Subject: Spraying quadcopter for our dealer catalogue

Hello,

We build field machinery and sell it through farm dealers. Growers and contractors ask us for a way to spray steep or waterlogged fields that no tractor can enter. We'd like you to design a battery-electric spraying quadcopter. We expect to sell 300 a year.

It has to carry 40 L (40 kg) of liquid and spray at least 14 L/min in total. The pilot must be able to change the droplet size in flight, at any flow. With a full tank it should hover for at least 6 minutes on one of our packs.

The pack is fixed: 18 cells, 66.6 V nominal and 75.6 V full, 30 Ah, 13.7 kg, 275 mm wide, 100 mm deep and 330 mm high. It has an upright rebate and a catch pocket in each side, and its connector faces down under a head that overhangs the front.

Two people lift the machine onto a pickup, so keep it under 36 kg without the pack. Folded, with its propellers on, it must fit in 1.2 x 1.2 x 1.0 m. Folding, changing the pack and lifting out the tank must need no tools.

It works among dust and farm chemicals, and is rinsed with a hose every evening. The tank must drain and rinse clean between products. Expect landings on rough tracks at twice its weight. The pilot must still see it at dusk. If the radio link drops, it must stop spraying, come back and land by itself.

Please leave a place low at the front for our terrain radar, which takes four M3 screws at 66 x 51 mm.

We have a machine shop with lathes, mills, saws, sheet-metal work and an assembly hall. Our regular suppliers do castings, forgings, extrusions, plastics, rubber, composites, printed parts, circuit boards and coatings.

Regards,
Product manager, field machinery

---

## What a full tank asks of four rotors

At the brief's limits the machine takes off at 36 + 13.7 + 40 = 90 kg, or 221 N per rotor. I designed to 28 kg empty, but it adds up to about 35 kg, which gives 88.7 kg and 218 N. Each rotor gives 380 N at full throttle, 1.7 times its share at the limit. That thrust is the load case for the arms: 380 N x 657 mm = 250 N m at the fold.

Hover time sets the propeller. At 1,220 mm, ideal hover power at 221 N is 1.96 kW. With 72 % propeller and 85 % drive efficiency assumed, four rotors draw 12.8 kW, or 192 A. Using 80 % of the pack gives 24 Ah / 192 A = 7.5 minutes.

## Choices that shape the machine

| Question | Chosen | Rejected, and why |
|---|---|---|
| Propeller | 1,220 mm | 1,000 mm needs 22 % more power: 6.1 minutes, with no margin |
| Folding | Pins rolled 21° about the arm, so that the arms cross | Upright pins: the front and rear tubes of one side meet at the same height |
| Arm lock | Screwed sleeve with a cone | Plain locking pin: 0.1 mm of play over a 48 mm seat is 1.4 mm at the rotor |
| Tank | Dropped through the frame | Hung below: its mouth lies under the plates, and it comes out between the skids |
| Spray | Spinning discs | Pressure nozzles: droplet size changes with flow |

The rotors stand 1,025 mm from the centre, which leaves 230 mm between tips. Two 35 x 70 mm box beams run fore and aft, 280 mm apart, between 3 mm plates. The tank's 276 mm well drops between them and its shoulder rests on rubber pads. The pack stands in front of the tank on a sheet tray, so the electrical socket carries no weight.

## Arms that cross when folded

Each arm swings 133° on an 8 mm pin. Front arms go down and back, rear arms up and forward, with their rotors about 390 mm apart in height. Cradles hold the tubes behind soft rubber lips.

The fixed hinge half has a half-round tongue round the moving half. The sleeve's M62 x 3 thread draws a cone over it and takes out the play. Over the 48 mm tongue, 250 N m is a couple of at least 5.2 kN. Two ball plungers click on 18 flutes, to keep vibration from unscrewing the sleeve.

The arm is a 50 x 46 mm carbon tube. Where it leaves the hinge it sees 380 N x 567 mm = 215 N m, and 215,000 / 3,480 mm³ = 62 MPa.

## Rotors, discs and pumps

| Drive | Needed | Available |
|---|---|---|
| Rotor, hover | 22 x 218/380 = 12.6 N m | about 15 N m continuous |
| Rotor, full thrust | 22 N m; 22 x 60/9.55 = 138 A | 22 N m peak; 150 A controller |
| Disc, 4 L/min at 12,000 rpm | 0.067 kg/s x 1,257 rad/s x (0.05 m)² = 0.21 N m, 264 W | 280 W |
| Pump, 8 L/min at 1.8 bar | 24 W in the liquid | 110 W at the shaft |

The rotors need no reducer. Two 6002 bearings carry each one; 380 N of thrust is small against their static rating of about 2.85 kN.

At 3,000 rpm a blade pulls with about 5.6 kN, an estimate to be tested. A forged aluminium insert takes this at the pivot. The nylon grips it through seven 5 mm holes: 5,600 N / (14 x 19.6 mm²) = 20 MPa of shear. A steel bush carries the pull in double shear, at 5,600 / 165 mm² = 34 MPa, and the M6 screw only clamps.

## Liquid that drains and electronics that stay dry

The tank floor falls to a sump. Outlet and drain are welded underneath, so no rim of theirs stands above the floor to trap liquid. One pump feeds the two discs on each side, and each disc has its own anti-drip valve. The liquid runs through the atomizer can's wall and cools its motor.

Under the nose cover, the fused distribution board has its own gasketed case. Foam seals the cover's edges and the battery socket.

## Leads across a moving joint

Two 10 mm² power leads and two thin ones cross each fold in a slit conduit, between nylon bellmouths. They lie coiled in the tube and pay out as the arm folds. The hoses run outside, clipped twice under each arm. The power leads have no fuse beyond the pack's, because a blown one would drop the aircraft.

## Pieces and how they are made

| Pieces | Material | Process, and what it asks |
|---|---|---|
| Side beams, cross members | 6063-T6 | Extruded, sawn, drilled; ribs lie where threads go |
| Corner blocks, hinge halves, lock sleeves, motor mounts | 6061-T6 | Slices of profile, turned or milled |
| Frame plates | 6061-T6, 3 mm | Laser cut; threads and pin holes drilled |
| Battery tray, bezel | 5052-H32 | Laser cut and bent |
| Motor bases, bells, atomizer cans | 6061-T6 | Turned, then milled |
| Propeller hubs and bars | 7075-T6 | Milled |
| Blade root inserts | 7075-T6 | Forged with 3° draft, bored, hard anodised |
| Blades, cradles, shrouds | PA6-GF30 | Moulded; 1,200 cradles a year share one mould |
| Cover; lenses; board case; discs | ASA; PC; PC V0; acetal | Moulded with draft |
| Tank | HDPE | Rotationally moulded shut, mouth routed afterwards |
| Skids | 6061-T6 tube | Bent in one plane, then aged |
| Pads; seals | EPDM; foam | Die cut |

Motors' active parts, controllers, pumps, avionics, carbon tubes, spring bolts and fittings are bought.

## From frame to propellers

Beams and corner blocks are pinned and screwed between the plates; the cross members are only screwed. Landing gear, folds and arms follow, then pods and atomizers. The arm leads are screwed to the bus bars through two plugged holes in the belly plate, with the frame shut. Electronics, cover and finished tank come next, and propellers last.

In service, the tank lifts out after two spring bolts, two hoses and three plugs are pulled. A pod slides off its tube without disturbing the arm leads.

## Does it meet the brief?

| Target | Verdict |
|---|---|
| 300 a year | Processes suit it; not costed |
| 40 L, 40 kg | Capacity met: 40 L with about 7 L of air |
| 14 L/min | To be tested; pumps are rated at 16 |
| Droplet size in flight | To be tested; disc speed is independent of flow |
| 6 minutes' hover, full | To be tested; 7.5 calculated at the mass limit |
| Under 36 kg | Designed to 28 kg; its parts add up to 32.8 kg, and leads and hoses to about 2 kg more. To be weighed |
| Folded 1.2 x 1.2 x 1.0 m | Met: about 1.07 x 0.97 x 0.86 m |
| No tools for folding, pack or tank | Pack and tank met: bolts with knobs, push-in hoses, plugs. Folding not shown: a 4° cone can stick, so the torque that frees a sleeve has to be measured against a hand's |
| The given pack | Size met: a 280 x 104 mm bay for 275 x 100 mm. Rails, spring bolts and socket sit where I assumed rebates, pockets and connector; the buyer's drawing of these is still needed |
| Dust, hose rinse, chemicals | To be tested |
| Draining clean | To be tested; the shoulders' floors and the ledges over the bolt grooves are level inside, and must slope to the well if liquid stays there |
| Landing at twice its weight | To be tested; leg splay alone gives 441 N x 122 mm / 614 mm³ = 88 MPa, or 175 MPa if only two legs touch, and the rear leg's bow adds to it. 6061-T6 yields at about 240 MPa, so the whole sum must be worked out first |
| Seen at dusk | To be tested; a lamp ends each arm |
| Link loss | To be tested; the flight controller stops the spray, returns and lands |
| Radar place | Met: four holes at 66 x 51 mm |

The model lacks the fold switches that are called for below. These weak spots stay open:

- **Motor heat.** At 35 kg empty, hover takes 12.6 N m, and at the 36 kg limit 12.8. Thrust is then 1.7 times the weight. An overheated motor can drop the aircraft, and a 20 mm stator is rated for only 12 N m continuous, so the stators are 25 mm long, for about 12 x 25/20 = 15 N m. They add 0.9 kg. The rating is scaled, and the coils leave 4 mm for air under the bell's roof, so it has to be tested in hover with a full tank before release.
- **Open motors.** Air cools them, so rinse water gets in; the windings are varnished, not sealed. If they fail the rinse test, they must be potted.
- **One rotor lost is the aircraft lost.** Four rotors give no reserve. The brief asks for a quadcopter, so the flight controller holds it inside a fence set round the field and its take-off point, and won't take off without one. How wide a strip to keep clear of people is still missing: it has to be worked out from its speed and height before any machine is delivered.
- **Disc power.** Full flow at full speed leaves 6 % for the drag of seal and air. That drag is still to be measured; if it takes more, the disc needs a stronger motor.
- **Folding takes care.** Each sleeve needs seven turns, the rotors must first be set by hand, and the front arms go first. Thrust would fold up a rear arm whose sleeve was left loose, and nothing yet bars take-off then: that need is missed. Before release each fold must get a switch that bars take-off until its sleeve is home. Its place has to be worked out, since a tight sleeve's position varies by up to 0.30 x 6.5/0.47 = 4 mm, and so has its input, since the flight controller's ten sockets are all taken.
- **Tight tank seat.** The shoulder clears the rear plate's screw heads by 0.25 mm. A moulded tank varies by more, so the pads must become thicker and the tank's bolt grooves move to suit.
- **Low flow meter.** It hangs 74 mm above the ground, where a stone on a rough track can break it. It must move up or get a guard.

design.py (build123d, millimetres) builds the pieces and their assembly, and ends with product, the parts list, where each made piece names the folder of its shop programs. Its other words: bodies: what moves as one, the first standing still; joins: how the copies of a body hold; joints: a tree, each at 0 in the pose drawn; stops: copies that meet at the end of a range; followers: pushed along until they touch; cables: drawn only; order: each copy with the way it comes from, and how far; show: about six seconds of the product at work; bends: pressed aside as the other moves; carries: the load of its use; yearly: how many are made in a year; spec: the ratings, loads, sizes and flows of such a product; drives: what moves each axis; tools: tool points with their payload; balances: it walks, flies, swims or balances. Part 1 of 5:

FILE: design.py
"""The nose points to -y."""

import math
from collections import defaultdict
from contextlib import contextmanager
from functools import cache, partial
from typing import NamedTuple

from build123d import *


# ---- Layout
ROTOR_R = 1025  # half the wheelbase
AXIS_Z = 530  # height of the arms
FOLD_R, FOLD_ROLL, FOLD_ANGLE = 368, 21, 133  # the pins are rolled, so that the folded arms cross
TUBE_D, TUBE_BORE, SOCKET_D = 50, 46, 50.1
THRUST = 380  # newtons of one rotor at full throttle: 1.7 times its share of the take-off weight
CLIP_R = (563, 805)
HOSE_D, HOSE_Z = 8, -36

# ---- Frame
FRAME_H, PLATE_T = 70, 3
FLOOR_Z, ROOF_Z = AXIS_Z - FRAME_H / 2, AXIS_Z + FRAME_H / 2
BRIDGE_Z = ROOF_Z + PLATE_T
BEAM_W, BEAM_OUT, BEAM_FRONT, BEAM_REAR = 35, 175, -292, 280
BEAM_IN, BEAM_X = BEAM_OUT - BEAM_W, BEAM_OUT - BEAM_W / 2
BEAM_WEB, BEAM_FLANGE, BEAM_RIB, BEAM_RIB_W, BEAM_CORNER, BEAM_CORNER_H = 1.6, 2, 7, 9, 4.5, 10  # the ribs take the screws
BEAM_SCREW_Y, BEAM_PIN_Y, SADDLE_Y, SADDLE_DROP = (188, 252), 220, (-16, 48), 33
BEAM_PLUG_T, PUMP_LEAD, THIN_LEAD, COAX = 6, (2.5, 24, 4), (9.5, -25, 3), (2.5, -24, 3)  # x and z in the beam, and diameter
WINDOW_L, WINDOW_H, WINDOW_R = 68, 44, 10  # cable ways through the webs
WINDOWS = [(-1, -212), (1, -212), (1, 195)]  # inner or outer web, and y
BEAM_GAP = 0.5  # pins and screws locate cross members and corner blocks, so they stand off the beams' raw faces
CROSS_W, CROSS_WEB, CROSS_T, CROSS_ROOT, CROSS_SCREW_X, CROSS_SCREW_Y = 17, 2, 5, (7, 2.5), (-100, 0, 100), 12
CROSS_HALF = BEAM_IN - BEAM_GAP
BAY_FRONT, BAY_REAR, BRIDGE_FRONT = -174, 254, -240  # the bay takes a 275 x 100 x 330 pack
ROOT_R, ROOT_BACK_Y, ROOT_BACK_X = 320, 150, 205
ROOT_BOSS_D, ROOT_BOSS_L, ROOT_SCREW_X = 62, 20, 9
ROOT_SCREWS = ((-7, -30), (-7, 29), (-62, -28), (-24, 23))
ROOT_PINS, FRAME_PIN = ((-18, -16), (-15, 10)), (5, 10)  # spring pins take the shear between the plates and the blocks and beams
CLOCK_PIN, CLOCK_R = (3, 8), 28  # a spring pin sets the roll of each fold
SPIGOT_D, SPIGOT_L, SPIGOT_WALL, CABLE_WAY_D = 50, 48, 6, 42
CRADLE_T, CRADLE_WEB, CRADLE_RIB = 15, 3, 2
CRADLE_TIP, CRADLE_NOTCH, CRADLE_NOTCH_W, JAW_TIP = 329, (319, 125), 58, (334, 168)
CRADLE_SCREW, JAW_FLARE, JAW_SEAT = (187, 25), 4.5, 164
JAW_PAD = 12  # the tube squeezes it by a third on its way in and out, and it presses on the tube at rest
GUIDE_Y, GUIDE_W, GUIDE_OUT, GUIDE_WALL = -104, 16, 24, 2.5
GUIDE_L, GUIDE_SCREW_Z = 156, 29
TRAY_T, TRAY_FROM, TRAY_TO, TRAY_Z, TRAY_OUT, TRAY_SCREW_Y = 2.5, -148, -76, 405, 172, -86
TRAY_LIP, TRAY_WINDOW, TRAY_SIDE_WINDOW = (220, 18), (210, 40, 8), (420, 460)
BOLT_W, BOLT_TIP, BOLT_STROKE, BOLT_DROP, BOLT_FLANGE, BOLT_SCREW_Y = 10, 130, 10, 16, 4, 12  # spring bolts under the beams
PACK_BOLT_Y, TANK_BOLT_Y = -130, 90
PAD_W, PAD_L, PAD_T, PAD_R, PAD_Y = 28, 190, 6, 4, 53

# ---- Nose
COVER_X, COVER_FRONT, COVER_REAR, COVER_R, COVER_WALL = 179.5, -340, -178, 45, 2.5
COVER_Z, COVER_H, COVER_CREASE, COVER_DROP, COVER_DRAFT = FLOOR_Z - PLATE_T, 94, -280, 13, 1
COVER_CHEEK, COVER_SIDE_Y, COVER_SIDE_Z, COVER_SCREWS = -278.5, -284, 22, [(166, -200), (66, -200)]
RECESS_X, RECESS_FRONT, RECESS_DEPTH = (88, 56), -232, 9
BEZEL_W, BEZEL_H, BEZEL_R, BEZEL_T, BEZEL_FOOT, BEZEL_SCREW = 93, 73, 18, 2, 26, (36, 19)
CAMERA_W, CAMERA_Z = 35, 521
BEZEL_WINDOW = (CAMERA_W + 0.6, CAMERA_W + 0.6, 6)
PLUG_Y, PLUG_L, PLUG_W, PLUG_H, PLUG_SCREW_X = -207, 96, 20, 13, 55
PLUG_FLANGE_T, PLUG_SEAL, PLUG_SEAL_T = 3, (102, 30, 8), 5  # foam, squeezed by three tenths
COVER_GAP, COVER_TAPE = 1, (3, 1.5)  # foam, squeezed by a third
POST_X, POST_D, BUS_Z = (13, 30), 11, 540
SKIRT_SEAL, SKIRT_GAP, BEZEL_SEAL_T = 3, 2.2, 3  # foam round the belly plate, squeezed by a quarter, and round the bezel
BUS_T, BUS_W, BUS_Y, BUS_LUG_X, BUS_END, BUS_JOG = 4, 12, 19, 66, 74, 45
PALM_T, BARREL_D, BARREL, BOOT_WALL = 1.5, 8, (9, 22), 1  # the arm leads' lugs
ACCESS_D, ACCESS_Y, ACCESS_X = 32, -215, (sum(POST_X) / 2, BUS_LUG_X)  # plugged holes under every screw of the bus bars
FUSE_AT, FUSE_BOX, FUSE_SCREW_X = (99, -318), (80, 30, 22), 46
DECK_X, DECK_L, DECK_T, DECK_Y, DECK_LIFT = (-36, 128), 56, 2, -274, 3
DECK_SCREWS = [(-30, -22), (-30, 22), (58, 22), (120, -8)]
HUB_CASE_AT, HUB_CASE_W, HUB_CASE_H, HUB_CASE_WALL, HUB_CASE_CORNER = (-93, -289), 88, 35, 2, 12
HUB_LID_T, HUB_LID_SCREW, HUB_GASKET, HUB_GASKET_GAP = 2, 40, (5, 3), 2  # foam, squeezed by a third
HUB_BOARD, HUB_BOARD_Z, BOARD_T = (80, 66, 4), 7, 1.6
HUB_BOARD_HOLES = [(x, y) for x in (-35.5, 35.5) for y in (-28.5, 28.5)]
ENTRY_W, ENTRY_H, ENTRY_T, ENTRY_PITCH, HUB_PITCH, HUB_ROW = 62, 12, 5, 6.5, 11.4, 13  # the leads' seal in the case's wall, and the row of sockets
HUB_LEADS = {"left pump": 4, "rear left": 5, "front left": 5, "plus": 4, "bus": 3, "minus": 4, "front right": 5, "rear right": 5, "right pump": 4}  # diameters, as they lie in the seal
HUB_OUTLETS = [name for name in HUB_LEADS if name not in ("plus", "bus", "minus")]
HUB_PLUGS = {name: ((k - 2.5) * HUB_PITCH, HUB_ROW) for k, name in enumerate(HUB_OUTLETS)} | {"plus": (-9, 27), "bus": (0, 24), "minus": (9, 27)}
ANTENNA_D, ANTENNA_L, ANTENNA_STUD, ANTENNA_STUD_L = 13, 85, 8, 10
ANTENNA_AT = {"front": (112, -208), "rear": (0, BAY_REAR + 31)}  # both hang in the open under the frame, one on each side of pack and tank

# ---- Landing gear
LEG_D, LEG_WALL, LEG_BEND_R, LEG_SPLAY = 25, 1.5, 60, 16
SKID_X, SKID_FRONT, SLEEVE_D, SLEEVE_BORE, SLEEVE_ENDS = 298, -372, 42, 24.4, (-232, 343)
SKID_REAR, REAR_KNEE, REAR_HIP = 480, (440, 300), 372  # the rear leg bows round the folded atomizer; its top bend ends a diameter below the socket
LEG_Y, LEG_KNEE, LEG_TOP = 220, 405, 480  # in the skid's own plane
FOOT_L, FOOT_T, FOOT_BOSS, FOOT_DEPTH, FOOT_BORE, FOOT_RELIEF_D = 80, 6, 33, 38, LEG_D + 0.4, 20  # leg socket, for a raw tube within 0.15
BAR_D, BAR_BORE, BAR_LEG = 18, 15, 268  # the last is measured up the skid's plane
BAR_CUP_D, BAR_CUP_L, BAR_TONGUE, BAR_TONGUE_ROOT = 22, 16, 6, -9
CLAMP_D, CLAMP_H, CLAMP_REACH, CLAMP_SCREW_X, CLAMP_EAR, SLIT = 32, 14, 23, 22, 7, 3
RADAR_W, RADAR_T, RADAR_TILT, RADAR_PITCH, RADAR_EDGE, RADAR_HOLE_X = 83, 2, 10, 17, 15, 33
RADAR_CLAMP_D, RADAR_CLAMP_W, RADAR_CLAMP_X, RADAR_SCREW_Z = 24, 8, 36, (-RADAR_PITCH, -2 * RADAR_PITCH)

# ---- Tank, lid and pumps
TANK_WALL, TANK_R = 3, 20
TANK_FRONT, TANK_X, SHOULDER_X = -70, 138, 213
TANK_BOTTOM, SHOULDER_Z, TANK_TOP = 166, ROOF_Z + PAD_T, 691
TANK_REAR = 250
GRIP_W, GRIP_TOP, GRIP_H, GRIP_DEPTH, GRIP_BLEND = 146, 613, 190, 6, 12
GROOVE_Z, GROOVE_H, GROOVE_DEPTH, GROOVE_R = FLOOR_Z - BOLT_DROP - BOLT_W / 2 - 0.5, 20, 10, (2, 4)  # for the spring bolts
SUMP_Y, SUMP_Z, SUMP, DISH = 34, TANK_BOTTOM - 10, (110, 44, 15), (-72, 72, -45, 225, 20)  # the floor falls from all sides to a sump
SENSOR_AT, DRAIN_AT, VENT_AT, FITTING_D = (40, SUMP_Y), (-40, SUMP_Y), (42, 73), 12
SOCKET_H, SOCKET_LIP, OUTLET_D, OUTLET_BORE, DRAIN_D, DRAIN_BORE = 10, 2, 30, 24, 16, 12  # spin-weld sockets, with threads of 1.5 pitch
STRAINER_D, STRAINER_H, STRAINER_CAP_D, STRAINER_CAP_H, SCREEN_TOP = 36, 26, 28, 6, 45
PORT_ANGLE, PORT_REACH, PORT_DEPTH, SUCTION_D = 50, 38, 20, 12  # its push-in ports, off the fore-and-aft line
SIEVE_LEDGE, SIEVE_H, SIEVE_WALL, SIEVE_SLOT, SIEVE_PITCH, SIEVE_SLOTS = 4, 28, 1.4, (1.2, 40), 4, 53
GASKET_T, GASKET_GAP = 3, 2.4  # rubber washers, free and squeezed by a fifth
PUMP_X, PUMP_Y, PUMP_DROP, PUMP_PLATE = 47, 163, 31, (200, 120, 2)
PUMP_WINDOWS = [(48, 34, 6, (x, 0)) for x in (-PUMP_X, PUMP_X)] + [(130, 18, 6, (0, y)) for y in (-42, 42)]
BOSS_AT, BOSS_THREAD, PUMP_GAP = [(x, y) for x in (-85, 85) for y in (-50, 50)], 9.5, 12
PUMP_SCREWS = [(x, y) for x in (-33, 33) for y in (-22, 22)]
METER_SCREW_Y, MANIFOLD_X, MANIFOLD_SCREW_X, MANIFOLD_H = 22, 60, 17, 44
MAST_H, MAST_FOOT_T, MAST_PLUG = 102, 3, (7, 8)  # the antenna stands above a full load; y and z of its plug
LID_W, LID_L, LID_R, LID_Y, LID_WALL = 300, 176, 42, 133, 2.5
LID_SKIRT, LID_TOP, LID_PANEL = 3.5, 23, 19
MOUTH_INSET, RIM_T, RIM_H, SEAL_T, SEAL_INSET = 28, 3, 14, 4, (24, 34)
RIM_SEAL_T, RIM_SEAL_GAP, RIM_SEAL_INSET = 3, 2, 3  # foam, free and squeezed by a third
RIM_SCREWS = [(x, y) for x in (-85, 0, 85) for y in (-73, 73)] + [(-135, 0), (135, 0)]
RIVET_NUT_D, RIVET_NUT_HEAD, RIVET_NUT_L = 6, 9, 14
LID_HINGE_X, LID_PIN, LID_ANGLE = 72, (-97, 8), 180  # open, the lid lies on the tank
LATCH_W, LATCH_PIN, LATCH_HOOK, LATCH_REACH, LATCH_ANGLE = 44, (95, 7), 11, 12.5, 53

# ---- Fold: x runs outward from the pin, y toward it
PIN_D, PIN_Y, EAR_R, EAR_GAP, FLANGE_T = 8, 37, 8, 44, 10
HINGE_D, HINGE_SOCKET_D, TUBE_SEAT = 66, 58, 10
# The sleeve can go 6.5 past the place drawn, which closes its cone by 0.47; the loosest thread (6H/6g) and the tongue's gap take 0.30.
CONE_FROM, CONE_TO, CONE_D, LOCK_SPARE = 30, 48, 63.4, 6.5
LOCK_D, LOCK_PITCH, LOCK_NECK, LOCK_FROM, LOCK_TO, LOCK_TURNS = 62, 3, 52, 56, 78, 7
COLLAR_D, COLLAR_TO, FLUTES, FLUTE_D, FLUTE_R = 57.5, 90, 18, 3.2, 29.3  # the detent's wheel
PLUNGER_X, PLUNGER_R, PLUNGER_L = 87, 43, 14
CONDUIT_D, CONDUIT_ENDS, CONDUIT_BUSH_T = 21, (-80, 125), 5  # slit corrugated nylon, NW17
BELLMOUTH_BORE, BELLMOUTH_H, BELLMOUTH_FLANGE, BELLMOUTH_WALL, BELLMOUTH_SEAT = 23, 11, 3, 2, -22  # the last is where it sits in the fixed half
BALL_D, BALL_OUT, BALL_STROKE = 3.5, 1, 0.9
PEG_X, BUSH_D, BUSH_L = 42, 10, 12
LOCK_SLEEVE_D, LOCK_RIB, LOCK_RIB_R, LOCK_RIB_W, LOCK_NOSE_D, LOCK_END = 72, (35, 92), 41, 10, 58, 114

# ---- Pod: x runs outward from the rotor shaft, z up from the tube's axis
MOUNT_D, MOUNT_FROM, MOUNT_TO, MOUNT_WINDOWS = 58, -34, 50, (-26.5, 15)
MOUNT_TOP, MOUNT_WING, MOUNT_SCREW = 36, (24, 43, 6), (15, 37)
KEEL_W, KEEL_Z, KEEL_SLIT, KEEL_SCREW_X, KEEL_SCREW_Z = 22, -42, 2, (-15, -2, 27), -34
MOUNT_PEG_X, LENS_SCREW_X = -10, 43
STALK_X, STALK_SCREW = {"front": 27, "rear": -9}, (18, 6)
BASE_D, BASE_TOP, BASE_HUB_D = 112, 42, 64
BASE_AIR = [(24, 11, [22.5 + 45 * k for k in range(8)]), (45, 16, (0, 36, 90, 134, -134, -90, -36))]  # air holes: radius, bore, angles
STATOR_D, STATOR_Z, STATOR_H, SLOTS, POLES = 111, 56, 25, 36, 42
SHAFT_D, SHAFT_SEAT_D, SHAFT_HEAD_D, BEARING_D, BEARING_W, BEARING_Z = 15, 16, 20, 32, 9, (44, 68)  # 6002-2RS C3, on k5 and bonded in H7
BELL_D, BELL_BORE, BELL_Z, BELL_TOP, BELL_CHAMFER = 122, 119, 48, 92, (5, 8)
BELL_ROOF, BELL_BOSS_D, BELL_BOSS_Z = 89, 58, 84
VENTS, VENT_W, VENT_R, VENT_FLOOR = 24, 12, 55, 83
HUB_D, HUB_SCREW, HUB_EAR_TOP, HUB_POST = 58, (11, 22), 103, (13, 21.8, 17)
PIVOT_X, ROOT_D, ROOT_T, WASHER_T, PIVOT_D, BLADE_STOP = 40, 34, 14, 1, 12, 4
PIVOT_SEAT, EYE_D = (2.5, 2), PIVOT_D + 0.1  # how deep the bush is let into hub and bar; the blade's bore, before its hard coat
RIBLETS, RIBLET_FROM, RIBLET_PITCH, RIBLET_W, RIBLET_H = 8, 0.12, 0.075, 0.03, 0.3  # on the upper face; all but the height as parts of the chord
HUB_BAR_W, HUB_BAR_T, HUB_BAR_RECESS = 22, 5, 1
WAVE_GAP = 0.7  # fitted height of the wave washers that brake the blades and the latch
HUB_BAR_Z = HUB_EAR_TOP + ROOT_T + 2 * WASHER_T + WAVE_GAP
# Blade stations: distance from the pivot; leading edge y, z; trailing edge y, z; thickness; land at the edges.
BLADE = [
    (-20, 16.5, 0, -16.5, 0, 13, 8), (0, 16.5, 0, -16.5, 0, 13, 8), (20, 17.1, 0, -17, 0, 13, 8), (40, 20, 2, -20, -3, 11.5, 5), (65, 28, 6, -34, -12, 9, 2.2),
    (95, 34, 9, -46, -20, 7.2, 1.4), (130, 34, 11, -50, -22, 6.4, 1.2), (175, 30, 11, -49, -19, 6, 1.2), (235, 26, 11, -45, -12, 5.6, 1.2),
    (305, 23, 11, -41, -6, 5.2, 1.2), (375, 23, 11, -36, -1, 4.7, 1.2), (440, 23, 11, -32, 3, 4.2, 1.2), (490, 20, 11, -32, 5, 3.6, 1.2),
    (530, 9, 11, -33, 7, 3, 1.2), (555, -7, 10.5, -34, 8, 2.4, 1.2), (570, -22, 10, -35, 9, 1.8, 1.2)]
# The root insert: its tang's thickness at the first stations, its plan, its eye and the flange round that, and its key holes
TANG_T = (6, 6, 6, 4.6, 3.2, 3, 3)
TANG_PLAN = [(0, 12.5), (22, 13, 30), (58, 20, 30), (108, 17, 6), (108, 2, 6), (58, -20, 12), (22, -13, 30), (0, -12.5)]
EYE_OUT_D, EYE_FLANGE_D, EYE_STOCK, FORGE_DRAFT = 23, 28, 1, 3
KEY_D, KEYS = 5, [(40, -6), (40, 6), (55, -8), (55, 8), (70, -4), (70, 10), (88, 8)]
ESC_FROM, ESC_TO, ESC_W, ESC_TOP, ESC_FIN = -212, -76, 50, 60, 6
ESC_FLOOR, ESC_ROOF, ESC_END_SCREW, ESC_WAY, ESC_WAY_W = 27, 57.5, (19, 48), (-212, -180), 22
ESC_SEAT_W, ESC_SEAT_L, ESC_PLATE_W = 44.6, 12, 43  # the heat plate clears the raw profile by 0.5 a side, and only its end fits a milled seat
STRAP_T, STRAP_FROM, STRAP_TO, STRAP_TOP, STRAP_WINDOW = 2, -174, -101, 44, (-152, -126)
STRAP_SCREW_X, STRAP_SCREW_Z, STRAP_WINDOW_TOP, STRAP_WINDOW_R = (-163, -112), 37, 16, 4
STRAP_NOTCH, STRAP_NOTCH_Z, ESC_SIDE_SCREW, ESC_VENT_SCREW = (-156, -119), 31, (-82, 55), (-138, 41)
NECK_T, NECK_SCREW, PHASE_Z = 12, (-47, 19), 36
NECK_WINDOW, PHASE_D, GROMMET_T = (22, 14, 3.5), 5.2, 3
LEAD_EXIT_X, LEAD_EXIT_ROLL, GROMMET_D, LAMP_WAY_X = -192, 205, 8, -54
LENS_D, LENS_DOME, LENS_H, LENS_WALL, LENS_PLUG = 62, (43, 34), 20, 2, 13
LAMP_D, LAMP_SCREW_X = 39, 11

# ---- Atomizer
PUCK_D, PUCK_NECK_D, PUCK_H, PUCK_EAR, PUCK_SLIT = 50, 46, 22, 34, 2
STALK_D, STALK_TOP, STALK_BORE, STALK_THREAD = 23, -50, 7, 12
CAN_D, CAN_FLANGE_D, CAN_Z, CAN_H, CAN_CONE = 52, 57, -196, 44, 10
STALK_STEP = -128
SPINNER_D, SPINNER_H, SPIN_LEAD_D, STALK_CUP, STALK_SEAL_L = 36, 32, 5, (17, 36), 10
CAN_BORE, CAN_ROOM, CAN_SCREW_R, FEED_R, FEED_D, FEED_SEAT = SPINNER_D + 0.1, SPINNER_H + 0.5, 22.5, 22, 3.5, 35.5
SHROUD_D, SHROUD_FLAT_D, SHROUD_T, SHROUD_DROP, SPIN_SCREW_R = 95, 82, 2.5, 6, 9.5
SPIN_SHAFT_D, SPIN_END_D, SPIN_SHOULDER, LIP_SEAL_D, LIP_SEAL_T = 6, 4, -8, 10, 2  # two flats, as far apart as its end is thick, drive the hub
DISC_D, DISC_TEETH, DISC_T, DISC_Z = 100, 60, 2, -13
DISC_HUB, DISC_HUB_D, DISC_FLANGE_D, DISC_FLANGE_T, DISC_PILOT_D, DISC_SCREW_R = (-5, -16), 11, 24, 3.5, 8, 8.5

# Each arm: heading, roll of its fold, sense of its rotor, its end of the frame, and how far the stowed blades point off the arm.
ARMS = {
    "front right": (315, -FOLD_ROLL, -1, "front", -5.5),
    "front left": (225, 180 + FOLD_ROLL, 1, "front", 5.5),
    "rear left": (135, FOLD_ROLL, -1, "rear", -28),
    "rear right": (45, 180 - FOLD_ROLL, 1, "rear", 8),
}

STOW = {"front right": -16, "front left": -16, "rear left": -34, "rear right": -14}  # how far each rotor is turned before its arm folds

PITCH = {3: 0.5, 4: 0.7, 5: 0.8, 6: 1, 12: 1.5}
CLEARANCE = {3: 3.4, 4: 4.5, 5: 5.5, 6: 6.6}
CLINCH_HOLE, NUT_H = {3: 4.2, 4: 5.4, 5: 6.4}, {4: 5, 5: 6.2}
TIGHT = 0.1  # interference of what is pressed into plastic
UP, DOWN, CUT = (0, 0, 1), (0, 0, -1), Mode.SUBTRACT
SIDES = (1, -1)


# ---------------------------------------------------------------- Features


def plane(axis, at=0):
    """The sketch plane square to an axis: X has (y, z), Y has (x, z), Z has (x, y)."""
    return {"X": Plane.YZ.offset(at), "Y": Plane.XZ.offset(-at), "Z": Plane.XY.offset(at)}[axis]


def outline(points, on=Plane.XY):
    """A polygon; a third number rounds that corner."""
    clockwise = sum(a[0] * b[1] - a[1] * b[0] for a, b in zip(points, points[1:] + points[:1])) < 0
    with BuildSketch(on) as sketch:
        Polygon(*[p[:2] for p in (points[::-1] if clockwise else points)], align=None)
        for u, v, r in (p for p in points if len(p) > 2 and p[2]):
            fillet(sketch.vertices().sort_by_distance((u, v, 0))[0], r)
    return sketch.sketch


def rectangle(u0, u1, v0, v1, r=0):
    return [(u0, v0, r), (u1, v0, r), (u1, v1, r), (u0, v1, r)]


def centred(w, h, r=0, at=(0, 0)):
    return rectangle(at[0] - w / 2, at[0] + w / 2, at[1] - h / 2, at[1] + h / 2, r)


def mirrored(half):
    """A whole outline from its right half."""
    return half + [(-p[0], *p[1:]) for p in reversed(half)]


def polar(r, angle):
    return r * math.cos(math.radians(angle)), r * math.sin(math.radians(angle))


def slab(shape, axis, start, end, mode=Mode.ADD, draft=0):
    """Extrudes corner points, or a flat sketch, along an axis; with draft it narrows toward the end."""
    sketch = outline(shape) if isinstance(shape, list) else shape
    faces = [face if face.normal_at().Z > 0 else -face for face in sketch.faces()]
    solid = extrude(faces, abs(end - start), dir=UP, taper=draft, mode=Mode.PRIVATE)
    if (end > start) == (axis == "Y"):
        solid = solid.mirror(Plane.XY)
    return add(plane(axis, start) * solid, mode=mode)


def rod(d, axis, start, end, at=(0, 0), mode=Mode.ADD, draft=0):
    with BuildSketch() as circle, Locations(at):
        Circle(d / 2)
    return slab(circle.sketch, axis, start, end, mode, draft)


def turned(points, axis="Z", mode=Mode.ADD):
    """Revolves (radius, height) corners about X or Z."""
    if axis == "Z":
        return revolve(outline(points, Plane.XZ).faces(), Axis.Z, mode=mode)
    return revolve(outline([(p[1], p[0], *p[2:]) for p in points]).faces(), Axis.X, mode=mode)


class Bore(NamedTuple):
    """A drilled hole of diameter d. A tapped one has the size of its screw for the length of its thread."""

    at: tuple
    along: tuple
    d: float
    depth: float
    tap: int = 0
    thread: float = 0
    reamed: bool = False
    pointed: bool = False


def clear(at, along, m, depth):
    return Bore(at, along, CLEARANCE[m], depth)


def tapped(at, along, m, depth, blind=False):
    return Bore(at, along, round(m - PITCH[m], 1), depth + 3 * PITCH[m] * blind, m, depth)


def clinched(at, along, m, depth):
    """The hole for a self-clinching nut, whose body lies at its far end."""
    return Bore(at, along, CLINCH_HOLE[m], depth)


def drill(bores):
    cutters = []
    for b in bores:
        mouth = Plane(Vector(b.at) - Vector(b.along) * 0.5, z_dir=b.along)
        if b.tap:
            cutters.append(Solid.make_cylinder(b.tap / 2, b.thread + 0.5, mouth))
        if b.depth > b.thread:
            cutters.append(Solid.make_cylinder(b.d / 2, b.depth + 0.5, mouth))
        if b.pointed:
            cutters.append(Solid.make_cone(b.d / 2, 0, 0.3 * b.d, mouth.offset(b.depth + 0.5)))
    add(cutters, mode=CUT)


def turned_by(place, point):
    return (place * Pos(*point)).position


def aimed(place, way):
    return turned_by(place, way) - place.position


# ---------------------------------------------------------------- Frame

ROOT_PLACE = Rot(0, 0, 45) * Pos(ROOT_R, 0, 0)
ROOT_SUM = ROOT_R * math.sqrt(2)  # x + y on the face of a corner block
ROOT_SHIFT = (ROOT_SUM - ROOT_BACK_X - ROOT_BACK_Y) / 2
WING = [(ROOT_BACK_X, ROOT_BACK_Y), (ROOT_BACK_X + ROOT_SHIFT, ROOT_BACK_Y + ROOT_SHIFT), (BEAM_OUT, ROOT_SUM - BEAM_OUT)]


def in_root(x, y):
    """A point of the plan, as the rear right corner block has it."""
    return tuple(turned_by(ROOT_PLACE.inverse(), (x, y, 0)))[:2]


def beam_section():
    with BuildSketch() as section:
        RectangleRounded(BEAM_W, FRAME_H, 1)
        RectangleRounded(BEAM_W - 2 * BEAM_WEB, FRAME_H - 2 * BEAM_FLANGE, 2, mode=CUT)
        with GridLocations(1, FRAME_H - BEAM_RIB, 1, 2):
            RectangleRounded(BEAM_RIB_W, BEAM_RIB, 1.5)
        with Locations(*[((BEAM_CORNER - BEAM_W) / 2, s * (FRAME_H - BEAM_CORNER_H) / 2) for s in SIDES]):
            RectangleRounded(BEAM_CORNER, BEAM_CORNER_H, 1)
    return section.sketch


BEAM_HOLES = [tapped((0, e * y, s * FRAME_H / 2), (0, 0, -s), 5, BEAM_RIB) for y in BEAM_SCREW_Y for e in SIDES for s in SIDES]
BEAM_GUIDE_HOLES = [tapped((-BEAM_W / 2, GUIDE_Y, s * GUIDE_SCREW_Z), (1, 0, 0), 3, BEAM_CORNER) for s in SIDES]
BEAM_COVER_HOLES = [clinched((BEAM_W / 2, COVER_SIDE_Y, s * COVER_SIDE_Z), (-1, 0, 0), 3, BEAM_WEB) for s in SIDES]
BEAM_TIP_HOLE = clear((COVER_SCREWS[0][0] - BEAM_X, COVER_SCREWS[0][1], FRAME_H / 2), DOWN, 3, BEAM_FLANGE)
BEAM_PIN_HOLES = [Bore((0, e * BEAM_PIN_Y, s * FRAME_H / 2), (0, 0, -s), FRAME_PIN[0], BEAM_RIB) for e in SIDES for s in SIDES]
TRAY_SCREWS, TANK_BOLT_SCREWS = ([y + s * BOLT_SCREW_Y for s in SIDES] for y in (PACK_BOLT_Y, TANK_BOLT_Y))
BEAM_LOWER_HOLES = [tapped((0, y, -FRAME_H / 2), UP, m, BEAM_RIB) for m, ys in ((4, SADDLE_Y), (5, [*TRAY_SCREWS, TRAY_SCREW_Y, *TANK_BOLT_SCREWS])) for y in ys]
BEAM_BORES = [*BEAM_HOLES, *BEAM_PIN_HOLES, *BEAM_GUIDE_HOLES, *BEAM_COVER_HOLES, BEAM_TIP_HOLE, *BEAM_LOWER_HOLES]


def make_right_side_beam():
    """The rear arm's leads run forward inside it."""
    with BuildPart() as beam:
        slab(beam_section(), "Y", BEAM_FRONT, BEAM_REAR)
        for web, y in WINDOWS:
            slab(centred(WINDOW_L, WINDOW_H, WINDOW_R, (y, 0)), "X", 0, web * BEAM_W, CUT)
        drill(BEAM_BORES)
    return beam.part


def make_left_side_beam():
    """The same profile, which lies turned over."""
    return mirror(make_right_side_beam(), Plane.XY)


def beam_plug_edge(tight=0.4):
    w, h, rib, rib_z = BEAM_W / 2 - BEAM_WEB + tight, FRAME_H / 2 - BEAM_FLANGE + tight, BEAM_RIB_W / 2 - tight, FRAME_H / 2 - BEAM_RIB + tight
    pad, pad_z = BEAM_CORNER - BEAM_W / 2 - tight, FRAME_H / 2 - BEAM_CORNER_H + tight
    upper = [(w, h, 2), (rib, h, 1), (rib, rib_z, 1), (-rib, rib_z, 1), (-rib, h, 1), (pad, h, 1), (pad, pad_z, 1), (-w, pad_z, 1)]
    return upper + [(x, -z, r) for x, z, r in reversed(upper)]


BEAM_PLUG_HOLES = [Bore((x, z, BEAM_PLUG_T), DOWN, d, BEAM_PLUG_T) for x, z, d in (PUMP_LEAD, THIN_LEAD, COAX)]


def make_beam_plug():
    """Shuts a beam's rear end round its leads."""
    with BuildPart() as plug:
        slab(beam_plug_edge(), "Z", 0, BEAM_PLUG_T)
        drill(BEAM_PLUG_HOLES)
    return plug.part


def make_edge_trim():
    """Lines a window; x = 0 is the middle of the web."""
    def ring(grow):
        return centred(WINDOW_L + 2 * grow, WINDOW_H + 2 * grow, WINDOW_R + grow)

    with BuildPart() as trim:
        slab(ring(0), "X", -BEAM_WEB / 2, BEAM_WEB / 2)
        for s in SIDES:
            slab(ring(2), "X", s * BEAM_WEB / 2, s * (BEAM_WEB / 2 + 1))
        slab(ring(-1), "X", -BEAM_W, BEAM_W, CUT)
    return trim.part


def make_hose_saddle():
    """It hangs under z = 0, with its screw at the origin."""
    with BuildPart() as saddle:
        slab(rectangle(-6.5, 6.5, -16, 6, 2), "Z", -2, 0)
        slab([(-6.5, -2), (-6.5, -SADDLE_DROP - 6.5, 5), (6.5, -SADDLE_DROP - 6.5, 5), (6.5, -2)], "Y", -14, -8)
        rod(HOSE_D + 0.6, "Y", -14, -8, (0, -SADDLE_DROP), CUT)
        drill([clear((0, 0, 0), DOWN, 4, 2)])
    return saddle.part


CROSS_HOLES = [tapped((x, CROSS_SCREW_Y, s * FRAME_H / 2), (0, 0, -s), 4, CROSS_T) for x in CROSS_SCREW_X for s in SIDES]


def cross_section():
    h, (root, thin) = FRAME_H / 2, CROSS_ROOT
    upper = [(CROSS_WEB, h - thin, 1), (root, h - thin, 1), (root, h - CROSS_T, 1), (CROSS_W, h - CROSS_T), (CROSS_W, h), (0, h)]
    return outline([(y, -z, *r) for y, z, *r in reversed(upper)] + upper)


def make_cross_member():
    with BuildPart() as member:
        slab(cross_section(), "X", -CROSS_HALF, CROSS_HALF)
        drill(CROSS_HOLES)
    return member.part


def plate_holes(end):
    """Screws into the blocks, beams and cross member at the rear (1) or the front (-1)."""
    corner = [tuple(turned_by(ROOT_PLACE, (*p, 0)))[:2] for p in ROOT_SCREWS] + [(BEAM_X, y) for y in BEAM_SCREW_Y]
    cross_y = (BAY_REAR if end > 0 else BAY_FRONT) + end * CROSS_SCREW_Y
    return [clear((s * x, end * y, PLATE_T), DOWN, 5, PLATE_T) for x, y in corner for s in SIDES] + [
        clear((x, cross_y, PLATE_T), DOWN, 4, PLATE_T) for x in CROSS_SCREW_X]


def plate_pins(end):
    """The holes of the spring pins, drilled in a jig like those of the blocks and beams."""
    corner = [tuple(turned_by(ROOT_PLACE, (*p, 0)))[:2] for p in ROOT_PINS] + [(BEAM_X, BEAM_PIN_Y)]
    return [Bore((s * x, end * y, PLATE_T), DOWN, FRAME_PIN[0], PLATE_T) for x, y in corner for s in SIDES]


def plate_taps(points, m):
    return [tapped((x, y, PLATE_T), DOWN, m, PLATE_T) for x, y in points]


FRONT_WING = [(BEAM_IN, BAY_FRONT), (BEAM_IN, -ROOT_BACK_Y), *[(x, -y) for x, y in WING]]
BEZEL_Y = COVER_FRONT - 0.5
PLUG_HOLES = [clear((s * PLUG_SCREW_X, PLUG_Y, PLATE_T), DOWN, 4, PLATE_T) for s in SIDES]
COVER_TAPS = plate_taps([(s * x, y) for x, y in COVER_SCREWS for s in SIDES], 3)
HUB_CASE = Pos(*HUB_CASE_AT, FLOOR_Z) * Rot(0, 0, -90)  # its leads leave toward +x
DECK_TAPS = plate_taps([(x, DECK_Y + y) for x, y in DECK_SCREWS], 3)
HUB_CASE_TAPS = plate_taps([tuple(turned_by(HUB_CASE, (x, y, 0)))[:2] for x, y in HUB_BOARD_HOLES], 3)
BEZEL_TAPS = plate_taps([(s * BEZEL_SCREW[0], BEZEL_Y + BEZEL_SCREW[1]) for s in SIDES], 3)
FUSE_TAPS = plate_taps([(FUSE_AT[0] + s * FUSE_SCREW_X, FUSE_AT[1]) for s in SIDES], 3)
BELLY_TAPS = DECK_TAPS + HUB_CASE_TAPS + BEZEL_TAPS + FUSE_TAPS
ACCESS_HOLES = [Bore((s * x, ACCESS_Y, 0), UP, ACCESS_D, PLATE_T) for s in SIDES for x in ACCESS_X]
ANTENNA_HOLES = {end: Bore((*at, 0), UP, ANTENNA_STUD + 0.5, PLATE_T) for end, at in ANTENNA_AT.items()}
MANIFOLD_TAPS = plate_taps([(s * MANIFOLD_X + k * MANIFOLD_SCREW_X, BAY_REAR + 31) for s in SIDES for k in SIDES], 3)


def make_top_plate():
    with BuildPart() as plate:
        slab(mirrored([*FRONT_WING, (BEAM_OUT, BEAM_FRONT), (BEAM_IN, BEAM_FRONT), (BEAM_IN, BRIDGE_FRONT, 12)]), "Z", 0, PLATE_T)
        slab(centred(2 * POST_X[1] + POST_D + 9, PLUG_W - 2, 4, (0, PLUG_Y)), "Z", 0, PLATE_T, CUT)
        drill(plate_holes(-1) + plate_pins(-1) + PLUG_HOLES + COVER_TAPS)
    return plate.part


def belly_corner(grow=0):
    """The belly plate's front corner, which follows the cover's."""
    inset = COVER_WALL + SKIRT_GAP - grow
    return COVER_X - inset, COVER_FRONT + inset, COVER_R - inset


def make_belly_plate():
    with BuildPart() as plate:
        slab(mirrored([*FRONT_WING, belly_corner()]), "Z", 0, PLATE_T)
        drill([*plate_holes(-1), *plate_pins(-1), *BELLY_TAPS, *ACCESS_HOLES, ANTENNA_HOLES["front"]])
    return plate.part


def make_skirt_seal():
    """It is stuck on the belly plate's edge, and the cover's skirt slides down over it."""
    with BuildPart() as seal:
        for grow, end, mode in ((SKIRT_SEAL, COVER_SIDE_Y - 5, Mode.ADD), (0, COVER_SIDE_Y, CUT)):
            slab(mirrored([(belly_corner(grow)[0], end), belly_corner(grow)]), "Z", 0, PLATE_T, mode)
    return seal.part


def make_access_plug():
    """z = 0 is the belly plate's underside."""
    r = ACCESS_D / 2 + TIGHT
    with BuildPart() as plug:
        turned([(0, -1.5), (r + 3, -1.5, 1), (r + 3, 0), (r, 0), (r, PLATE_T), (r + 1, PLATE_T), (r - 0.5, PLATE_T + 2), (r - 2.5, PLATE_T + 2), (r - 2.5, 0), (0, 0)])
    return plug.part


def make_rear_plate():
    with BuildPart() as plate:
        slab(mirrored([(BEAM_IN, BAY_REAR, 6), (BEAM_IN, ROOT_BACK_Y), *WING, (BEAM_OUT, BEAM_REAR + 14, 14)]), "Z", 0, PLATE_T)
        drill([*plate_holes(1), *plate_pins(1), *MANIFOLD_TAPS, ANTENNA_HOLES["rear"]])
    return plate.part


ROOT_PLATE_HOLES = [tapped((x, y, s * FRAME_H / 2), (0, 0, -s), 5, 10, True) for x, y in ROOT_SCREWS for s in SIDES]
ROOT_CRADLE_HOLES = [tapped((*in_root(CRADLE_SCREW[0], ROOT_BACK_Y), s * CRADLE_SCREW[1]), (*polar(1, 45), 0), 5, 7, True) for s in SIDES]
ROOT_RADIAL_HOLES = [clear((ROOT_SCREW_X, *polar(ROOT_BOSS_D / 2, a)), (0, *polar(-1, a)), 5, 7) for a in range(-FOLD_ROLL, 360 - FOLD_ROLL, 90)]
ROOT_PIN_HOLES = [Bore((x, y, s * FRAME_H / 2), (0, 0, -s), FRAME_PIN[0], FRAME_PIN[1] - PLATE_T + 0.5, pointed=True) for x, y in ROOT_PINS for s in SIDES]
ROOT_CLOCK_HOLE = Bore((ROOT_BOSS_L, *polar(CLOCK_R, -FOLD_ROLL)), (-1, 0, 0), CLOCK_PIN[0], CLOCK_PIN[1] / 2 + 0.5, pointed=True)
BLOCK_HOLES = [*ROOT_PLATE_HOLES, *ROOT_CRADLE_HOLES, *ROOT_RADIAL_HOLES, *ROOT_PIN_HOLES, ROOT_CLOCK_HOLE]


BLOCK_IN, SPIGOT_SEAT = BEAM_OUT + BEAM_GAP, ROOT_BOSS_L - SPIGOT_L - 0.5
BLOCK_TIP, BLOCK_BACK, CABLE_WAY_END = in_root(BLOCK_IN, ROOT_SUM - BLOCK_IN)[1], SPIGOT_SEAT - 2.5, SPIGOT_SEAT - 12.5
# The side toward the beam is cut away for lightness
BLOCK_PLAN = [*[in_root(*p) for p in [(BLOCK_IN, ROOT_BACK_Y), *WING[:2]]], (0, BLOCK_TIP), (-4, BLOCK_TIP - 4), (-4, 36, 8.5), (BLOCK_BACK, 31, 4), (BLOCK_BACK, -21, 8.5), (-72, -21, 8.5),
              in_root(BLOCK_IN, ROOT_BACK_Y + 8)]
BLOCK_VOID = [(-55, -36, 2), (-14, -36, 2), (-14, -28, 2), (-32, -28, 2), (-36, -24, 2), (-55, -24, 2)]  # a chamber of the profile


def make_right_corner_block():
    """x runs outward along the arm. Turned over, it serves the front right corner."""
    with BuildPart() as block:
        slab(BLOCK_PLAN, "Z", -FRAME_H / 2, FRAME_H / 2)
        slab(BLOCK_VOID, "Z", -FRAME_H / 2, FRAME_H / 2, CUT)
        turned([(0, 0), (ROOT_BOSS_D / 2, 0), (ROOT_BOSS_D / 2, ROOT_BOSS_L), (0, ROOT_BOSS_L)], "X")
        r = SPIGOT_D / 2
        turned([(0, CABLE_WAY_END), (CABLE_WAY_D / 2, CABLE_WAY_END), (CABLE_WAY_D / 2, SPIGOT_SEAT), (r, SPIGOT_SEAT), (r, ROOT_BOSS_L - 0.5), (r + 0.5, ROOT_BOSS_L), (0, ROOT_BOSS_L)], "X", CUT)
        drill(BLOCK_HOLES)
    return block.part


def make_left_corner_block():
    return mirror(make_right_corner_block(), Plane.XZ)


CRADLE_BOLTS = [(CRADLE_SCREW[0], s * CRADLE_SCREW[1]) for s in SIDES]
CRADLE_SPINE, CRADLE_SLOPE = (236, 51), 50
CRADLE_ROOM = [(178.3, -30.5), (196, -30.5), (287, 76.5), (296, 84), (305, 87.5), (326, 88), (326, 93), (312, 93.5), (300, 100), (292, 110), (290, 125), (292, 142), (300, 152),
               (309, 157.5), (318, 159), (318, 165), (306, 165), (296, 160), (192.3, 30.5), (178.3, 30.5)]


def make_cradle():
    """Holds a folded arm, which snaps past the soft rubber lip in its jaw. Drawn flat, x outward and y up; ribbed alike on both faces, so one piece serves all four corners."""
    (nx, ny), r, half = CRADLE_NOTCH, CRADLE_NOTCH_W / 2, CRADLE_T / 2
    edge = [(BEAM_OUT + 0.3, -34, 2), (197, -34, 8), (288, 73, 20), (305, 85, 20), (CRADLE_TIP, 85, 3), (CRADLE_TIP, ny - r, 2), (nx - 25.5, ny - r, 25.2),
            (nx - 25.5, ny + r - 2, 25.2), (JAW_TIP[0], ny + r + JAW_FLARE), (*JAW_TIP, 3), (298, JAW_TIP[1], 22), (191, 34, 8), (BEAM_OUT + 0.3, 34, 2)]
    with BuildSketch() as cells:
        add(outline(CRADLE_ROOM))
        with Locations(*[Vector(*CRADLE_SPINE) + Vector(*polar(33 * k, CRADLE_SLOPE)) for k in range(-1, 3)]):
            Rectangle(CRADLE_RIB, 200, rotation=-8, mode=CUT)
        with Locations(CRADLE_SPINE):
            Rectangle(200, CRADLE_RIB, rotation=CRADLE_SLOPE, mode=CUT)
        with Locations(*CRADLE_BOLTS):
            RegularPolygon(5.8, 8, major_radius=False, rotation=22.5, mode=CUT)
    pockets = [f for f in cells.sketch.faces() if f.area > 40]
    with BuildPart() as cradle:
        for s in SIDES:
            slab(edge, "Z", 0, s * half, draft=1)
        for s in SIDES:
            slab(Sketch(pockets), "Z", s * half, s * CRADLE_WEB / 2, CUT, draft=1)
        slab(rectangle(JAW_TIP[0] - JAW_PAD, JAW_TIP[0] + 1, ny, JAW_SEAT), "Z", -half, half, CUT)  # the pad's seat
        drill([clear((x, y, half), DOWN, 5, CRADLE_T) for x, y in CRADLE_BOLTS])
    return cradle.part


def make_jaw_pad():
    """A D section, with its flat back on y = 0."""
    r = JAW_PAD / 2
    with BuildPart() as pad:
        slab(rectangle(-r, r, -r, 0), "Z", -r, r)
        rod(JAW_PAD, "Z", -r, r, (0, -r))
    return pad.part


def guide_section():
    edge = [(0, -GUIDE_W / 2, 1), (-GUIDE_OUT, -GUIDE_W / 2, 3), (-GUIDE_OUT, GUIDE_W / 2, 3), (0, GUIDE_W / 2 + 20, 1)]
    with BuildSketch() as section:
        add(outline(edge))
        add(offset(outline([p[:2] for p in edge]), -GUIDE_WALL, kind=Kind.INTERSECTION, mode=Mode.PRIVATE), mode=CUT)
    return section.sketch


GUIDE_HOLES = [b for s in SIDES for b in (Bore((-GUIDE_OUT, 0, s * GUIDE_SCREW_Z), (1, 0, 0), 6.5, 4), clear((0, 0, s * GUIDE_SCREW_Z), (-1, 0, 0), 3, 4))]

def make_right_battery_guide():
    """A rail for the rebate in the pack's side."""
    with BuildPart() as guide:
        slab(guide_section(), "Z", FRAME_H / 2 - GUIDE_L, FRAME_H / 2)
        drill(GUIDE_HOLES)
    return guide.part


def make_left_battery_guide():
    return mirror(make_right_battery_guide(), Plane.YZ)


TRAY_Y, TRAY_BOLT_Z = (TRAY_FROM + TRAY_TO) / 2, FLOOR_Z - TRAY_T - BOLT_DROP
TRAY_HOLES = [clear((s * BEAM_X, y, FLOOR_Z - TRAY_T), UP, 5, TRAY_T) for s in SIDES for y in (*TRAY_SCREWS, TRAY_SCREW_Y)]


def make_battery_tray():
    """The pack stands on its floor, so that the socket carries no weight. Its rear lip is the tank's front stop."""
    t, under, (lip_w, lip_h) = TRAY_T, TRAY_Z - TRAY_T, TRAY_LIP
    upper = [(BEAM_IN, TRAY_Z, t), (BEAM_IN, FLOOR_Z, 2 * t), (TRAY_OUT, FLOOR_Z)]
    lower = [(TRAY_OUT, FLOOR_Z - t), (BEAM_IN + t, FLOOR_Z - t, t), (BEAM_IN + t, under, 2 * t)]
    lip = [(TRAY_TO - t, TRAY_Z), (TRAY_TO + 2 * t, TRAY_Z, 2 * t), (TRAY_TO + 2 * t, TRAY_Z - lip_h), (TRAY_TO + t, TRAY_Z - lip_h), (TRAY_TO + t, under, t), (TRAY_TO - t, under)]
    with BuildPart() as tray:
        slab(mirrored(upper + lower), "Y", TRAY_FROM, TRAY_TO)
        slab(lip, "X", -lip_w / 2, lip_w / 2)
        slab(centred(*TRAY_WINDOW, (0, TRAY_Y)), "Z", under, TRAY_Z, CUT)
        slab(rectangle(TRAY_Y - TRAY_WINDOW[1] / 2, TRAY_Y + TRAY_WINDOW[1] / 2, *TRAY_SIDE_WINDOW, TRAY_WINDOW[2]), "X", -TRAY_OUT, TRAY_OUT, CUT)
        slab(centred(BOLT_W + 1, BOLT_W + 1, 0.5, (PACK_BOLT_Y, TRAY_BOLT_Z)), "X", -TRAY_OUT, TRAY_OUT, CUT)
        drill(TRAY_HOLES)
    return tray.part


BOLT_CASE_L, BOLT_HEEL, BOLT_STEM_D = 23, -1, 5
BOLT_HOLES = [clear((0, s * BOLT_SCREW_Y, -BOLT_FLANGE), UP, 5, BOLT_FLANGE) for s in SIDES]


def make_bolt_case():
    """It hangs under z = 0; x runs outward from the beam's middle."""
    end = BOLT_CASE_L / 2
    with BuildPart() as case:
        slab(centred(16, 2 * BOLT_SCREW_Y + 12, 3), "Z", -BOLT_FLANGE, 0)
        slab(rectangle(-BOLT_W / 2 - 2, BOLT_W / 2 + 2, -BOLT_DROP - BOLT_W / 2 - 3, 0, 1), "X", -end, end)
        slab(centred(BOLT_W + 0.2, BOLT_W + 0.2, 0, (0, -BOLT_DROP)), "X", -end, BOLT_HEEL + BOLT_STROKE, CUT)
        rod(BOLT_STEM_D + 0.2, "X", -end, end, (0, -BOLT_DROP), CUT)
        drill(BOLT_HOLES)
    return case.part


def make_spring_bolt():
    """Pack or tank pushes its bevel aside on the way down; its flat underside then keeps them in until the knob is pulled."""
    tip, r, end = BOLT_TIP - BEAM_X, BOLT_W / 2, BOLT_CASE_L / 2
    with BuildPart() as bolt:
        slab([(tip, -BOLT_DROP - r), (BOLT_HEEL, -BOLT_DROP - r), (BOLT_HEEL, r - BOLT_DROP), (tip + BOLT_W - 1, r - BOLT_DROP), (tip, 1 - BOLT_DROP - r)], "Y", -r, r)
        for d, start, to in ((BOLT_STEM_D, BOLT_HEEL, end), (11, end, end + 9), (18, end + 9, end + 14)):
            rod(d, "X", start, to, (0, -BOLT_DROP))
    return bolt.part


def make_tank_pad():
    with BuildPart() as pad:
        slab(centred(PAD_W, PAD_L, PAD_R), "Z", 0, PAD_T)
    return pad.part


# ---------------------------------------------------------------- Nose


def cover_body(inset=0):
    """The cover's outer form, or with inset its room; z = 0 is its lower edge."""
    x, front, rear, top = COVER_X - inset, COVER_FRONT + inset, COVER_REAR - inset, COVER_H - inset
    with BuildPart() as body:
        slab(mirrored([(x, rear, 8 - inset), (x, front, COVER_R - inset)]), "Z", 0, top, draft=COVER_DRAFT)
        slab([(-100, top), (COVER_CREASE, top, 150), (COVER_FRONT - 20, top - COVER_DROP * 4 / 3), (COVER_FRONT - 20, 120), (-100, 120)], "X", -200, 200, CUT)
        crown = [e for f in body.faces() if f.normal_at().Z > 0.9 for e in f.edges()]
        fillet([e for e in crown if crown.count(e) == 1], 3.5 - inset)
        wide, narrow = RECESS_X
        slab(mirrored([(wide + 13 + inset * 1.2, COVER_REAR + 22), (narrow + inset * 0.6, RECESS_FRONT - inset, 8 + inset)]), "Z", top + 1, top - RECESS_DEPTH, CUT, draft=8)
    return body.part


COVER_SEAT = FRAME_H + 2 * PLATE_T
COVER_SIDE_HOLES = [clear((s * COVER_X, COVER_SIDE_Y, AXIS_Z - COVER_Z + k * COVER_SIDE_Z), (-s, 0, 0), 3, 5) for s in SIDES for k in SIDES]


def cover_openings(beyond=20):
    """Where the wall is left out: over the frame, and round the bezel."""
    rear, side = COVER_REAR + beyond, COVER_X + beyond
    with BuildPart() as openings:
        slab([(COVER_CHEEK - 1.5, -1), (COVER_CHEEK, COVER_SEAT + COVER_GAP), (rear, COVER_SEAT + COVER_GAP), (rear, -1)], "X", -side, side)
        w = BEZEL_W / 2 + 0.4
        slab(mirrored([(w + 1.3, -1), (w, BEZEL_H + 0.4, BEZEL_R)]), "Y", COVER_FRONT - beyond, COVER_FRONT + 6)
    return openings.part


@cache
def cover_moulding():
    outer, room, openings = cover_body(), cover_body(COVER_WALL), cover_openings()
    with BuildPart() as pads:  # behind the side screws
        for s in SIDES:
            slab([(s * (BEAM_OUT + 0.75), 0), (s * COVER_X, 0), (s * COVER_X, COVER_H), (s * (BEAM_OUT - 0.1), COVER_H)], "Y", COVER_SIDE_Y - 4, COVER_CHEEK + 1)
    with BuildPart() as cover:
        add(outer)
        add(room - pads.part, mode=CUT)
        add(openings, mode=CUT)
        for at in (b.at[:2] for b in COVER_TAPS):
            rod(11.5, "Z", COVER_H - 1 - RECESS_DEPTH * (abs(at[0]) < RECESS_X[0]), COVER_SEAT, at, draft=1)
            rod(7.2, "Z", COVER_H, COVER_SEAT + COVER_WALL, at, CUT, draft=1)
            rod(CLEARANCE[3], "Z", COVER_SEAT, COVER_H, at, CUT)
        slab(centred(PLUG_L + 0.8, PLUG_W + 0.8, PLUG_W / 2 - 1, (0, PLUG_Y)), "Z", COVER_SEAT, COVER_H, CUT)
    return cover.part


def make_cover():
    with BuildPart() as cover:
        add(cover_moulding())
        drill(COVER_SIDE_HOLES)
    return cover.part


def make_cover_seal():
    """It lies on the top plate, under the cover's rear and side walls."""
    def edge(inset, front):
        return mirrored([(COVER_X - inset, COVER_REAR - inset, 8 - inset), (COVER_X - inset, front)])

    wide, high = COVER_TAPE
    with BuildPart() as seal:
        slab(edge(1, COVER_CHEEK + 6), "Z", 0, high)
        slab(edge(1 + wide, COVER_CHEEK), "Z", 0, high, CUT)
    return seal.part


BEZEL_HOLES = [clear((s * BEZEL_SCREW[0], BEZEL_SCREW[1], BEZEL_T), DOWN, 3, BEZEL_T) for s in SIDES]


def make_bezel():
    """An angle of sheet: y = 0 is its face, and its foot lies on z = 0."""
    t, top = BEZEL_T, BEZEL_H - PLATE_T
    with BuildPart() as bezel:
        slab([(0, 0, 2 * t), (BEZEL_FOOT, 0), (BEZEL_FOOT, t), (t, t, t), (t, top), (0, top)], "X", -BEZEL_W / 2, BEZEL_W / 2)
        fillet(bezel.edges().filter_by(Axis.Y).group_by(Axis.Z)[-1], BEZEL_R)
        slab(centred(*BEZEL_WINDOW, (0, CAMERA_Z - FLOOR_Z)), "Y", 0, t, CUT)
        drill(BEZEL_HOLES)
    return bezel.part


def bezel_seal_edge():
    w, top, foot = BEZEL_W / 2, BEZEL_H - PLATE_T, 2 * BEZEL_T + 0.2
    right = [(w - 5, top - 5, BEZEL_R - 5), (w - 5, foot), (w + 0.1, foot), (w + 0.1, 0), (w + 2.7, 0), (w + 1.3, top + 1.3, BEZEL_R + 1)]
    return mirrored(right)


def make_bezel_seal():
    """Stuck on the bezel's back; the cover's opening wedges down over its edge. y = 0 is the belly plate's top."""
    with BuildPart() as seal:
        slab(bezel_seal_edge(), "Z", 0, BEZEL_SEAL_T)
    return seal.part


def make_camera():
    """Camera and lamp unit, taped to the bezel's back; y = 0 is the bezel's face."""
    with BuildPart() as camera:
        slab(centred(CAMERA_W + 9, CAMERA_W + 4, 4), "Y", BEZEL_T, 24)
        slab(centred(CAMERA_W, CAMERA_W, 6), "Y", BEZEL_T, -3)
        slab(centred(CAMERA_W - 8, CAMERA_W - 8, 4), "Y", -3, -2, CUT)
        slab(centred(CAMERA_W - 11, 5, 2), "Y", -2, -1, CUT)
        slab(centred(10, 6, 1, (0, 13)), "Y", 24, 28)
    return camera.part


def plug_contact_body():
    with BuildPart() as contact:
        slab(rectangle(3, 37, -6, 6), "Z", 4, 8)
        for k in range(5):
            slab(centred(2.5, 10, 0, (5.5 + 7.3 * k, 0)), "Z", 8, PLUG_H + 9)
        for x in POST_X:
            rod(POST_D, "Z", 4, BUS_Z + BUS_T - BRIDGE_Z, (x, 0))
    return contact.part


POST_TAPS = [tapped((x, 0, BUS_Z + BUS_T - BRIDGE_Z), UP, 5, 10) for x in POST_X]


def make_socket_contact():
    with BuildPart() as contact:
        add(plug_contact_body())
        drill(POST_TAPS)
    return contact.part


PLUG_EDGE, DATA_DROP = centred(PLUG_L, PLUG_W, PLUG_W / 2 - 1), 8


def make_battery_socket():
    """The small block in front of the blades holds the pins of the pack's data line."""
    contact = plug_contact_body()
    with BuildPart() as socket:
        slab(centred(2 * PLUG_SCREW_X + 9, PLUG_SEAL[1], 5), "Z", 0, PLUG_FLANGE_T)
        slab(PLUG_EDGE, "Z", PLUG_FLANGE_T, PLUG_H)
        slab(centred(22, 4, 1, (0, -8)), "Z", PLUG_H, PLUG_H + 4)
        slab(centred(10, 7, 1), "Z", -DATA_DROP, 0)  # the data lead's plug
        for s in SIDES:
            rod(4, "Z", PLUG_H, PLUG_H + 13, (s * 42, 0))
        with PolarLocations(0, 2):
            add(contact, mode=CUT)
        drill([clear((s * PLUG_SCREW_X, 0, PLUG_FLANGE_T), DOWN, 4, PLUG_FLANGE_T) for s in SIDES])
    return socket.part


def make_socket_seal():
    """Between the socket's flange and the cover."""
    with BuildPart() as seal:
        slab(centred(*PLUG_SEAL), "Z", 0, PLUG_SEAL_T)
        slab(PLUG_EDGE, "Z", 0, PLUG_SEAL_T, CUT)
    return seal.part


def bus_holes(y):
    """Those of the posts, and those of the clinch nuts that take the lugs' screws."""
    return [clear((x, 0, 0), UP, 5, BUS_T) for x in POST_X], [clinched((s * BUS_LUG_X, y, 0), UP, 5, BUS_T) for s in SIDES]


def make_bus_bar():
    """The minus bar, which lies turned round, in front of the posts. Both bars are insulated by a powder coat, but for their tinned seats."""
    w, near, far, x0, x1 = BUS_W / 2, BUS_Y - BUS_W / 2, BUS_Y + BUS_W / 2, POST_X[0] - 8, POST_X[1] + 8
    with BuildPart() as bar:
        slab([(-BUS_END, near, 3), (x0, near, 2), (x0, -w, 3), (x1, -w, 3), (x1, near, 2), (BUS_END, near, 3), (BUS_END, far, 3), (-BUS_END, far, 3)], "Z", 0, BUS_T)
        drill(sum(bus_holes(BUS_Y), []))
    return bar.part


def make_plus_bus_bar():
    """It bows behind the minus posts, so that its lugs lie clear of the cross member."""
    w, near, far, x0 = BUS_W / 2, BUS_Y - BUS_W / 2, BUS_Y + BUS_W / 2, POST_X[0] - 8
    with BuildPart() as bar:
        slab([(x0, -w, 3), (BUS_END, -w, 3), (BUS_END, w, 3), (x0 + BUS_W, w, 2), (x0 + BUS_W, far, 6), (-BUS_JOG - BUS_W, far, 6), (-BUS_JOG - BUS_W, w, 1.5), (-BUS_END, w, 3), (-BUS_END, -w, 3),
              (-BUS_JOG, -w, 6), (-BUS_JOG, near, 2), (x0, near, 2)], "Z", 0, BUS_T)
        drill(sum(bus_holes(0), []))
    return bar.part


BARREL_Z = BARREL_D / 2 + 0.1


def make_cable_lug():
    with BuildPart() as lug:
        slab(rectangle(-6, 12, -5.5, 5.5, 3), "Z", 0, PALM_T)
        rod(BARREL_D, "X", *BARREL, (0, BARREL_Z))
        drill([Bore((0, 0, 0), UP, 5.3, PALM_T)])
    return lug.part


FEED_BARREL = (8.5, 13)


def make_feed_lug():
    """Its barrel is square to its palm."""
    x, top = FEED_BARREL
    with BuildPart() as lug:
        slab(rectangle(-5, x + 2.5, -4.5, 4.5, 3), "Z", 0, PALM_T)
        rod(5, "Z", PALM_T, top, (x, 0))
        drill([Bore((0, 0, 0), UP, 5.3, PALM_T)])
    return lug.part
